**Hand-over after the visit: levelling feet for profile frames**

The customer builds small machine frames from 40 x 40 aluminium profile. On uneven workshop floors they rock, and the machine's vibration makes them wander. They want an adjustable levelling foot for each leg, 100,000 feet a year.

**What it fits**
- The leg's end is tapped M8 x 1.25, right hand, 60 mm deep. At least 16 mm of thread must stay engaged.
- Fitters carry 13 mm open spanners, 150 mm long, with jaws 5 mm thick. They can't reach the foot from above.

**What it must do**
- Set the frame's underside anywhere from 40 to 65 mm above the floor.
- Carry 294 N for good, and 750 N for a moment when the machine is set down.
- Take a side push of 100 N at any height, with the 294 N on it, without bending or sliding.
- Adjust under the 294 N with no more than 30 N at the end of the spanner.
- Hold its setting under vibration until someone resets it.
- Stay in one piece when the frame is lifted and moved.

**Floor and surroundings**
- Painted concrete, sloping up to 1 in 100 under a foot. No metal may touch it, and the foot must not mark it.
- Average pressure on the floor at 294 N: 0.2 MPa at most.
- Indoors, 5 to 40 °C, with drips of cutting oil and regular mopping.

**Size and mass**
- At most 55 mm across, so that it clears the customer's leg covers.
- At most 100 g, as the frames are carried by hand.

How it is made, and by whom, is open.

## Design

**What the floor and the frame ask for**

The pressure limit sets the smallest sole: 294 N / 0.2 MPa = 1,470 mm², or a disc 43.3 mm across. The leg covers allow 55 mm. I take a 47 mm sole in a 50 mm base, which gives 294 / 1,735 mm² = 0.17 MPa.

The side push is the hard case for the thread. With the frame at its highest, 100 N acts on a long lever, and on a slope the weight may also rest on one edge of the sole. Both bend the stud where it enters the frame. Straight compression hardly matters: 750 N on the thread's 32.8 mm² root is 23 MPa.

**Rigid or swivelling**

A ball joint between stud and base would follow a sloping floor and let the sole stand still while the stud turns. It also needs a special ball-ended stud and a socket that can wear and rattle under vibration. At 1 in 100, the floor falls only 0.5 mm across the sole, which a soft sole can largely take up. I make the foot rigid, with a standard screw as its stud. The price is that the sole drags round during adjustment, and that a slope bends the stud.

**Choosing the stud**

A fully threaded hexagon bolt, ISO 4017 M8, goes up through the base with its head hidden underneath. Its head seats 10.1 mm above the floor. With 16 mm engaged, an M8 x 70 would reach 70 + 10.1 - 16 = 64.1 mm, just short of 65. An M8 x 80 reaches 74.1 mm. An M8 x 90 reaches 100.1 mm from the floor, so with the frame at 40 mm it would need 60.1 mm of tapped hole, and would bottom in the 60 there are.

In the worst case at full height, the side push gives 100 N x 74.1 mm = 7.4 N m. All the weight on the sole's edge adds 294 N x 23.5 mm = 6.9 N m. Over the root's section modulus of 26.5 mm³ that is 540 MPa, or 549 MPa with the direct load. Class 8.8 yields at 640 MPa, so it holds before the lock nut's pull is added; a class 4.6 stud, at 240 MPa, would not.

**Turning the foot from below**

The stud's tip is buried in the leg, so the spanner must drive from below. A nut clamped on top of the base does this: nut, stud and base turn as one. It has the 13 mm flats that the fitters' spanners need, and 6.0 mm of it stands above the collar, enough for a 5 mm jaw.

A second nut runs freely above it. Once the frame is level, the fitter holds the clamp nut and tightens the lock nut against the frame. This takes the play out of the thread. The thread's lead angle of 3.2 degrees is well below a friction angle of about 9 degrees, so weight alone can't turn it back.

**Keeping the clamp off the plastic**

The base holds about 15 cm³. In die-cast zinc that is 100 g, the whole allowance; in glass-filled nylon, PA6-GF30, it is 21 g. Nylon wins, but it creeps under a tight screw.

The clamp nut is tightened to 20 N m, which gives about 13.5 kN. Straight on nylon, the ring under the bolt head (11.7 across, 8.4 hole, 52 mm²) would press at 260 MPa and crush it. So a steel sleeve, 12 mm across and 9 long, stands in the hub. Head, sleeve, washer and nut are tightened steel on steel, and creep can't loosen them. The sleeve carries 234 MPa in its body and 329 MPa under the head, where its bore is chamfered to 9.2 mm. That asks for cold-drawn 11SMnPb30, which yields at about 410 MPa.

The nut's 11.7 mm face lies wholly within the sleeve's diameter, so alone it would not press on the base at all. A steel washer, 26 mm across and 2 thick, reaches over the nylon and spreads the weight on 418 mm² of it: 0.7 MPa at 294 N. The sleeve's knurl drives the base round, and a hexagon pocket, 13.3 mm across flats, backs it up on the bolt head.

**A hollow base that still backs the sole**

A solid base would sink and warp in the mould. This one is a skirt, a cone and a collar with a 3 mm wall under the cone and the washer seat, cored from below. A hub, a ring rib and 1.5 mm ribs, six inside the ring and twelve outside, run down to one plane and back the sole. Inner and outer ribs are staggered, so that no two meet at one spot on the ring and leave a thick lump.

The 18 cells between them are about 5.3 mm wide. A thin sole would sag into them, so it has a plug for each cell, 2.5 mm high. The plugs also back up the glue against the turning torque and the side push. The sole is NBR, which stands cutting oil. It sits 1.5 mm deep in a recess and stands 1 mm proud, with a fine tread 0.5 mm deep.

**Making 100,000 a year**

- Base: injection moulded round the sleeve in a two-plate mould that opens along the stud. Everything is cored from above or below, so there are no slides. Ribs and pocket have 0.5 degrees of draft, skirt and collar 2.5.
- Sole: compression moulded, with tread in one half and plugs in the other. The flash line hides in the recess.
- Washer: pierced and blanked in one stroke from S235 strip, tumbled and zinc plated. 26 mm is not a stock diameter, but the volume carries a die.
- Bought: the bolt, two DIN 934 nuts and the knurled sleeve.

**Order of assembly**

1. Mould the base round the sleeve.
2. Push the bolt up until its head seats on the sleeve.
3. Drop the washer into the collar.
4. Apply threadlocker and tighten the clamp nut, holding the stud in a threaded collet so that the base bears none of the torque.
5. Run on the lock nut.
6. Roll glue onto ledge, ribs and hub, and press in the sole.

**Check against the brief**

- Thread: met. M8 x 1.25, with 25.1 mm engaged at 65 mm and 56 mm, inside the 60, at the bottom. Nothing stops the foot at 74.1 mm, where only 16 mm is left, so the stud needs a mark there.
- Height of the frame: met, 34.1 to 74.1 mm.
- 294 N for good: met in the steel; creep of base and sole is to be tested.
- 750 N for a moment: to be tested on the slope. If the sole bore on its edge alone, 750 N x 23.5 mm = 17.6 N m would take the stud past yield. The rubber has to spread the load. Its hardness must be worked out for that; if no rubber does it, the foot needs a swivelling base.
- Side push: not shown yet. The stud is at 549 of 640 MPa, to which the pull of the lock nut, at a torque still to be set, must be added; washer and base under the same tilt are to be tested. Not sliding needs a friction of 0.34, to be tested on an oily floor.
- Spanner force: met on a level floor, at about 26 N; to be tested on a slope, where a sole bearing on its edge alone would take 38 N. If it does, the rubber's friction must come down to 0.6, which gives 29 N. With a friction of 0.8, dragging the sole takes 0.8 x 294 N x 2/3 x 23.5 mm = 3.7 N m, and the thread 0.2 N m.
- 13 mm spanner with 5 mm jaws: met, with 6.0 mm of nut free.
- Holding under vibration: to be tested.
- Staying whole when lifted: the bolt head and knurl hold the base. The sole's glue is to be tested.
- No metal on the floor: met; the bolt head is 4.8 mm up.
- Marking the floor: to be tested, as the sole drags during adjustment and its fresh tread bears on small tips.
- Floor pressure: met on average, 0.17 MPa.
- 5 to 40 °C: mild for steel, nylon and NBR; the creep test is to run at 40 °C.
- Oil and mopping: to be tested. The washer lies 0.5 mm below the rim, where water can stand on the zinc.
- Width: met, 50 mm.
- Mass: met, about 86 g.

Whether a worn sole can be peeled out and replaced is to be tried, as the glue may outlast the rubber. A cracked base means a new foot.

design.py (build123d, millimetres) builds the pieces and their assembly, and ends with product, the parts list, where each made piece names the folder of its shop programs. Its other words: bodies: what moves as one, the first standing still; joins: how the copies of a body hold; joints: a tree, each at 0 in the pose drawn; lifted: off the floor for this move; stops: copies that meet at the end of a range; order: each copy with the way it comes from, and how far; show: about six seconds of the product at work; comes_out: pulls right out; hosted: borne by the machine named in part_of; part_of: the larger machine; carries: the load of its use; yearly: how many are made in a year; spec: the ratings, loads, sizes and flows of such a product.

FILE: design.py
"""M8 levelling foot with a rigid 50 mm base."""
from math import ceil, radians, tan

from build123d import *


# Stud ISO 4017 M8 x 80, class 8.8 for bending at full height; nuts DIN 934 M8, class 8
THREAD_D = 8
PITCH = 1.25
STUD_L = 80
TIP_CHAMFER = 0.6
HEX_AF = 13
HEX_FACE_D = 11.7
HEX_CHAMFER = 30
HEAD_H = 5.3
HEAD_FILLET = 0.4  # under the ISO 4017 head; the sleeve is chamfered to clear it
NUT_H = 6.5
NUT_GAP = 0.7
CLAMP_NUT_TURN = 10
LOCK_NUT_TURN = -12
ENGAGED = 2 * THREAD_D  # least length of thread in the aluminium frame
CLEAR_D = 8.4  # ISO 273 fine clearance hole
RATED_N = 294

# Steel sleeve in the hub: bolt head, sleeve, washer and clamp nut are tightened steel on steel
SLEEVE_D = 12
SLEEVE_L = 9

# Load washer
WASHER_D = 26
WASHER_T = 2
WASHER_SUNK = 0.5
WASHER_PLAY = 0.2

# Sole pad
PAD_D = 47
PAD_T = 2.5
PAD_PROUD = 1
PAD_PLAY = 0.3  # a side, for the tolerance of moulded rubber
PLUG_H = 2.5
GLUE_GAP = 0.15  # round each plug
TREAD_PITCH = 1.5
TREAD_DEPTH = 0.5
GROOVE_W = 1

# Base, outside; its fine matt grain is drawn smooth
BASE_D = 50
BASE_H = 20.6
SKIRT_H = 8.2
COLLAR_D = 28.8
COLLAR_H = 2.7
OUTER_DRAFT = 2.5
BLEND_R = 0.8
RIM_R = 0.3

# Base, inside
WALL = 3
DRAFT = 1
FINE_DRAFT = 0.5  # ribs and hexagon pocket
ROOT_R = 0.7
CORNER_R = 0.5
HUB_D = 19
POCKET_AF = 13.3  # keys the ISO 4017 head
LEAD_IN = 0.7
LAND = 2  # the sole's rim is glued to this ledge
RING_D = 31  # ring rib between hub and skirt
RIBS = 6  # inside the ring rib, and twice as many outside it
RIB_T = 1.5
CELL_R = 1.5  # corners of the cells between the ribs

# Heights in the base, from the skirt's lower edge
RECESS_Z = PAD_T - PAD_PROUD
SEAT_Z = BASE_H - WASHER_SUNK - WASHER_T
DECK_Z = SEAT_Z - WALL
ROOF_Z = SEAT_Z - SLEEVE_L

# Heights above the floor
HEAD_Z = PAD_PROUD + ROOF_Z
WASHER_Z = PAD_PROUD + SEAT_Z
CLAMP_NUT_Z = WASHER_Z + WASHER_T
LOCK_NUT_Z = CLAMP_NUT_Z + NUT_H + NUT_GAP
HEIGHT = HEAD_Z + STUD_L
TRAVEL = HEIGHT - ENGAGED - LOCK_NUT_Z - NUT_H  # from the lock nut up to the frame at its highest setting

ON_FLOOR = (Align.CENTER, Align.CENTER, Align.MIN)


def lean(height, angle):
    """How far a face at this angle runs sideways over its height."""
    return height * tan(radians(angle))


def turn(travel):
    """Degrees that give this travel along the thread."""
    return 360 * travel / PITCH


def cells(gap=0):
    """The two rings of cells between the base's ribs, less a gap all round"""
    with BuildSketch() as plan:
        for inner_d, outer_d, ribs in ((HUB_D, RING_D - RIB_T, RIBS), (RING_D + RIB_T, PAD_D - 2 * LAND, 2 * RIBS)):
            with BuildSketch():
                Circle(outer_d / 2 - gap)
                Circle(inner_d / 2 + gap, mode=Mode.SUBTRACT)
                with PolarLocations(outer_d / 2, ribs, start_angle=90 + 180 / ribs):  # staggered against sink marks
                    Rectangle(outer_d, RIB_T + 2 * gap, mode=Mode.SUBTRACT)
        fillet(plan.vertices(), CELL_R)
    return plan.sketch


def make_base():
    base_r, collar_r = BASE_D / 2, COLLAR_D / 2
    with BuildPart() as base:
        # Skirt, cone and collar
        with BuildSketch(Plane.XZ) as outside:
            shoulder = (base_r - lean(SKIRT_H, OUTER_DRAFT), SKIRT_H)
            neck = (collar_r, BASE_H - COLLAR_H)
            rim = (collar_r - lean(COLLAR_H, OUTER_DRAFT), BASE_H)
            Polygon((0, 0), (base_r, 0), shoulder, neck, rim, (0, BASE_H), align=None)
            fillet(outside.vertices().sort_by(Axis.Y)[2:4], BLEND_R)
        revolve(axis=Axis.Z)

        # Cells cored from below to one wall under the cone; hub, ribs and ledge back the sole
        with BuildPart(mode=Mode.SUBTRACT) as hollows:
            extrude(cells(), amount=BASE_H, taper=FINE_DRAFT)
            inward = (Vector(neck) - Vector(shoulder)).normalized().rotate(Axis.Z, 90)
            with BuildSketch(Plane.XZ) as inside:
                Rectangle(BASE_D, DECK_Z, align=Align.MIN)
                split(bisect_by=Plane(Vector(shoulder) + inward * WALL, z_dir=inward))
                fillet(inside.vertices().group_by(Axis.Y)[-1].sort_by(Axis.X)[-1], WALL / 2)
            revolve(axis=Axis.Z, mode=Mode.INTERSECT)
            walls = hollows.faces().filter_by(lambda face: abs(face.normal_at().Z) < 0.1)
            fillet([wall.edges().sort_by(Axis.Z)[-1] for wall in walls], ROOT_R)

        # Recess for the sole, pocket with a lead-in for the bolt head, and the sleeve's room
        with BuildSketch(Plane.XY.offset(RECESS_Z)):
            Circle(PAD_D / 2 + PAD_PLAY)
        extrude(amount=-RECESS_Z, taper=-DRAFT, mode=Mode.SUBTRACT)
        fillet(base.faces().filter_by(Plane.XY).sort_by(Axis.Z)[1].outer_wire().edges(), PAD_PLAY)
        with BuildPart(mode=Mode.SUBTRACT) as pocket:
            with BuildSketch(Plane.XY.offset(ROOF_Z)):
                RegularPolygon(POCKET_AF / 2, 6, major_radius=False)
            extrude(amount=-ROOF_Z, taper=-FINE_DRAFT)
            fillet(pocket.edges(), CORNER_R)
            with BuildSketch(Plane.XY.offset(RECESS_Z)):
                RegularPolygon(POCKET_AF / 2 + LEAD_IN, 6, major_radius=False)
            extrude(amount=WALL, taper=HEX_CHAMFER)
        Hole(SLEEVE_D / 2)

        # Washer seat and rounded rim
        seat_r = WASHER_D / 2 + WASHER_PLAY
        with Locations((0, 0, SEAT_Z)):
            Cone(seat_r, seat_r + lean(COLLAR_H, DRAFT), COLLAR_H, align=ON_FLOOR, mode=Mode.SUBTRACT)
        fillet(base.faces().filter_by(Plane.XY).sort_by(Axis.Z)[-2].outer_wire().edges(), WASHER_PLAY)
        fillet(base.edges().group_by(Axis.Z)[-1], RIM_R)
    return base.part


def make_sole_pad():
    with BuildPart() as pad:
        Cylinder(PAD_D / 2, PAD_T, align=ON_FLOOR)
        # A plug in each cell stiffens the sole between the ribs and takes torque and side load off the glue
        with BuildSketch(Plane.XY.offset(PAD_T)):
            add(cells(GLUE_GAP))
        extrude(amount=PLUG_H)
        fillet(pad.edges().group_by(Axis.Z)[-1], CORNER_R)
        # A boss stiffens the middle, and stops on the bolt head when pushed in
        Cylinder(HEX_FACE_D / 2, HEAD_Z - HEAD_H - PAD_PLAY, align=ON_FLOOR)
        # Two crossed sets of V grooves leave a tread of small pyramids
        for angle in (0, 90):
            with BuildSketch(Plane.XZ.rotated((0, 0, angle))):
                with GridLocations(TREAD_PITCH, 0, ceil(PAD_D / TREAD_PITCH), 1):
                    Polygon((-GROOVE_W / 2, 0), (GROOVE_W / 2, 0), (0, TREAD_DEPTH), align=None)
            extrude(amount=PAD_D, both=True, mode=Mode.SUBTRACT)
    return pad.part


def make_load_washer():
    with BuildPart() as washer:
        Cylinder(WASHER_D / 2, WASHER_T, align=ON_FLOOR)
        Hole(CLEAR_D / 2)
    return washer.part


def make_sleeve():
    with BuildPart() as sleeve:
        Cylinder(SLEEVE_D / 2, SLEEVE_L, align=ON_FLOOR)  # its diamond knurl is drawn smooth
        Hole(CLEAR_D / 2)
        chamfer(sleeve.edges(Select.LAST).filter_by(GeomType.CIRCLE), HEAD_FILLET)
    return sleeve.part


def hexagon(height):
    """A nut's or bolt head's body, its corners chamfered on both sides."""
    with BuildPart() as body:
        with BuildSketch():
            RegularPolygon(HEX_AF / 2, 6, major_radius=False)
        extrude(amount=height)
        with BuildSketch(Plane.XZ):
            waist = (HEX_FACE_D / 2 + lean(height / 2, 90 - HEX_CHAMFER), height / 2)
            Polygon((0, 0), (HEX_FACE_D / 2, 0), waist, (HEX_FACE_D / 2, height), (0, height), align=None)
        revolve(axis=Axis.Z, mode=Mode.INTERSECT)
    return body.part


def make_stud():
    with BuildPart() as stud:
        with BuildSketch():
            Circle(THREAD_D / 2)
        extrude(amount=-STUD_L)
        chamfer(stud.edges().sort_by(Axis.Z)[0], TIP_CHAMFER)
        add(hexagon(HEAD_H))  # without the washer face and fillet under the head
    return stud.part


def make_nut():
    with BuildPart() as nut:
        add(hexagon(NUT_H))
        Hole(THREAD_D / 2)
    return nut.part


if __name__ == "__main__":
    nut = make_nut()
    assembly = Compound(children=[
        Location((0, 0, PAD_PROUD)) * make_base(),  # Base-1
        Location((0, 0, HEAD_Z)) * make_sleeve(),  # Sleeve-1
        Location((0, 0, 0)) * make_sole_pad(),  # Sole pad-1
        Location((0, 0, HEAD_Z), (180, 0, 0)) * make_stud(),  # Stud-1
        Location((0, 0, WASHER_Z)) * make_load_washer(),  # Load washer-1
        Location((0, 0, CLAMP_NUT_Z), (0, 0, CLAMP_NUT_TURN)) * nut,  # Clamp nut-1
        Location((0, 0, LOCK_NUT_Z), (0, 0, LOCK_NUT_TURN)) * nut,  # Lock nut-1
    ])

bought_nut = {"bought": f"hexagon nut DIN 934 M{THREAD_D}", "material": "mild steel", "finish": "zinc steel",
              "threads": [{"male": False, "d": THREAD_D, "pitch": PITCH, "from": [0, 0, 0], "to": [0, 0, NUT_H]}]}

product = {
    "name": "M8 levelling foot",
    "yearly": 100000,
    "part_of": "machine frame of aluminium profile",
    "pieces": {
        "Base": {"folder": "base", "material": "PA6-GF30", "finish": "black plastic"},
        "Sole pad": {"folder": "sole_pad", "material": "rubber NBR", "finish": "black rubber"},
        "Load washer": {"folder": "load_washer", "material": "mild steel S235", "finish": "zinc steel"},
        "Sleeve": {"bought": f"knurled compression limiter {CLEAR_D} x {SLEEVE_D} x {SLEEVE_L}",
                   "material": "free-cutting steel 11SMnPb30", "finish": "zinc steel"},
        "Stud": {"bought": f"ISO4017 M{THREAD_D}x{STUD_L}", "material": "bolt steel 23MnB4", "finish": "nickel steel"},
        "Clamp nut": bought_nut,
        "Lock nut": bought_nut,
    },
    "bodies": {
        "lock nut": ["Lock nut-1"],  # stays at the underside of the frame, and is tightened against it once level
        "foot": ["Base-1", "Sleeve-1", "Sole pad-1", "Stud-1", "Load washer-1", "Clamp nut-1"],
    },
    "joins": [
        ["Base-1", "Sleeve-1", "overmould"],
        ["Sole pad-1", "Base-1", "glue"],  # toughened cyanoacrylate rolled onto ledge, ribs and hub
        # Tightened to 20 N m on washer and sleeve, so that it takes the spanner both ways;
        # a threaded collet holds the stud meanwhile, and the base bears none of that torque
        ["Clamp nut-1", "Stud-1", "glue"],  # threadlocker against vibration, in the thread
    ],
    # A spanner on the clamp nut screws the whole foot through the frame's M8 hole and the slackened lock nut:
    # 40 mm of adjustment with the least length still engaged; past that it screws right out
    "joints": [
        {"name": "level", "type": "screw", "on": "lock nut", "moves": "foot", "at": [0, 0, LOCK_NUT_Z], "axis": [0, 0, -1],
         "pitch": PITCH, "range": [turn(-NUT_GAP), turn(HEIGHT - LOCK_NUT_Z)], "hosted": True, "comes_out": True,
         "lifted": True},  # frame and lock nut are lifted; the sole stays on the floor
    ],
    "stops": [{"joint": "level", "at": turn(-NUT_GAP), "between": ["Lock nut-1", "Clamp nut-1"]}],
    "order": [
        {"put": ["Sleeve-1"]},
        {"put": ["Base-1"], "from": [0, 0, 1], "travel": BASE_H},  # moulded round the sleeve
        {"put": ["Stud-1"], "from": [0, 0, -1], "travel": HEIGHT},
        {"put": ["Load washer-1"], "from": [0, 0, 1], "travel": STUD_L},
        {"put": ["Clamp nut-1"], "from": [0, 0, 1], "travel": STUD_L},  # both nuts are screwed on
        {"put": ["Lock nut-1"], "from": [0, 0, 1], "travel": STUD_L},
        {"put": ["Sole pad-1"], "from": [0, 0, -1], "travel": 2 * (PAD_T + PLUG_H)},
    ],
    "show": [
        {"move": {"level": turn(TRAVEL)}, "seconds": 3},
        {"move": {"level": 0}, "seconds": 3},
    ],
    "carries": [{"on": ["Stud-1"], "newtons": RATED_N}],
    "spec": {
        "size": [BASE_D, BASE_D, HEIGHT],
        "grams": 86,
        "mates": [["Stud-1", "M8"], ["Stud-1", "foot"]],
        "loads": [{"on": "Stud-1", "newtons": RATED_N, "way": [0, 0, -1], "at": [0, 0, HEIGHT]}],
    },
}
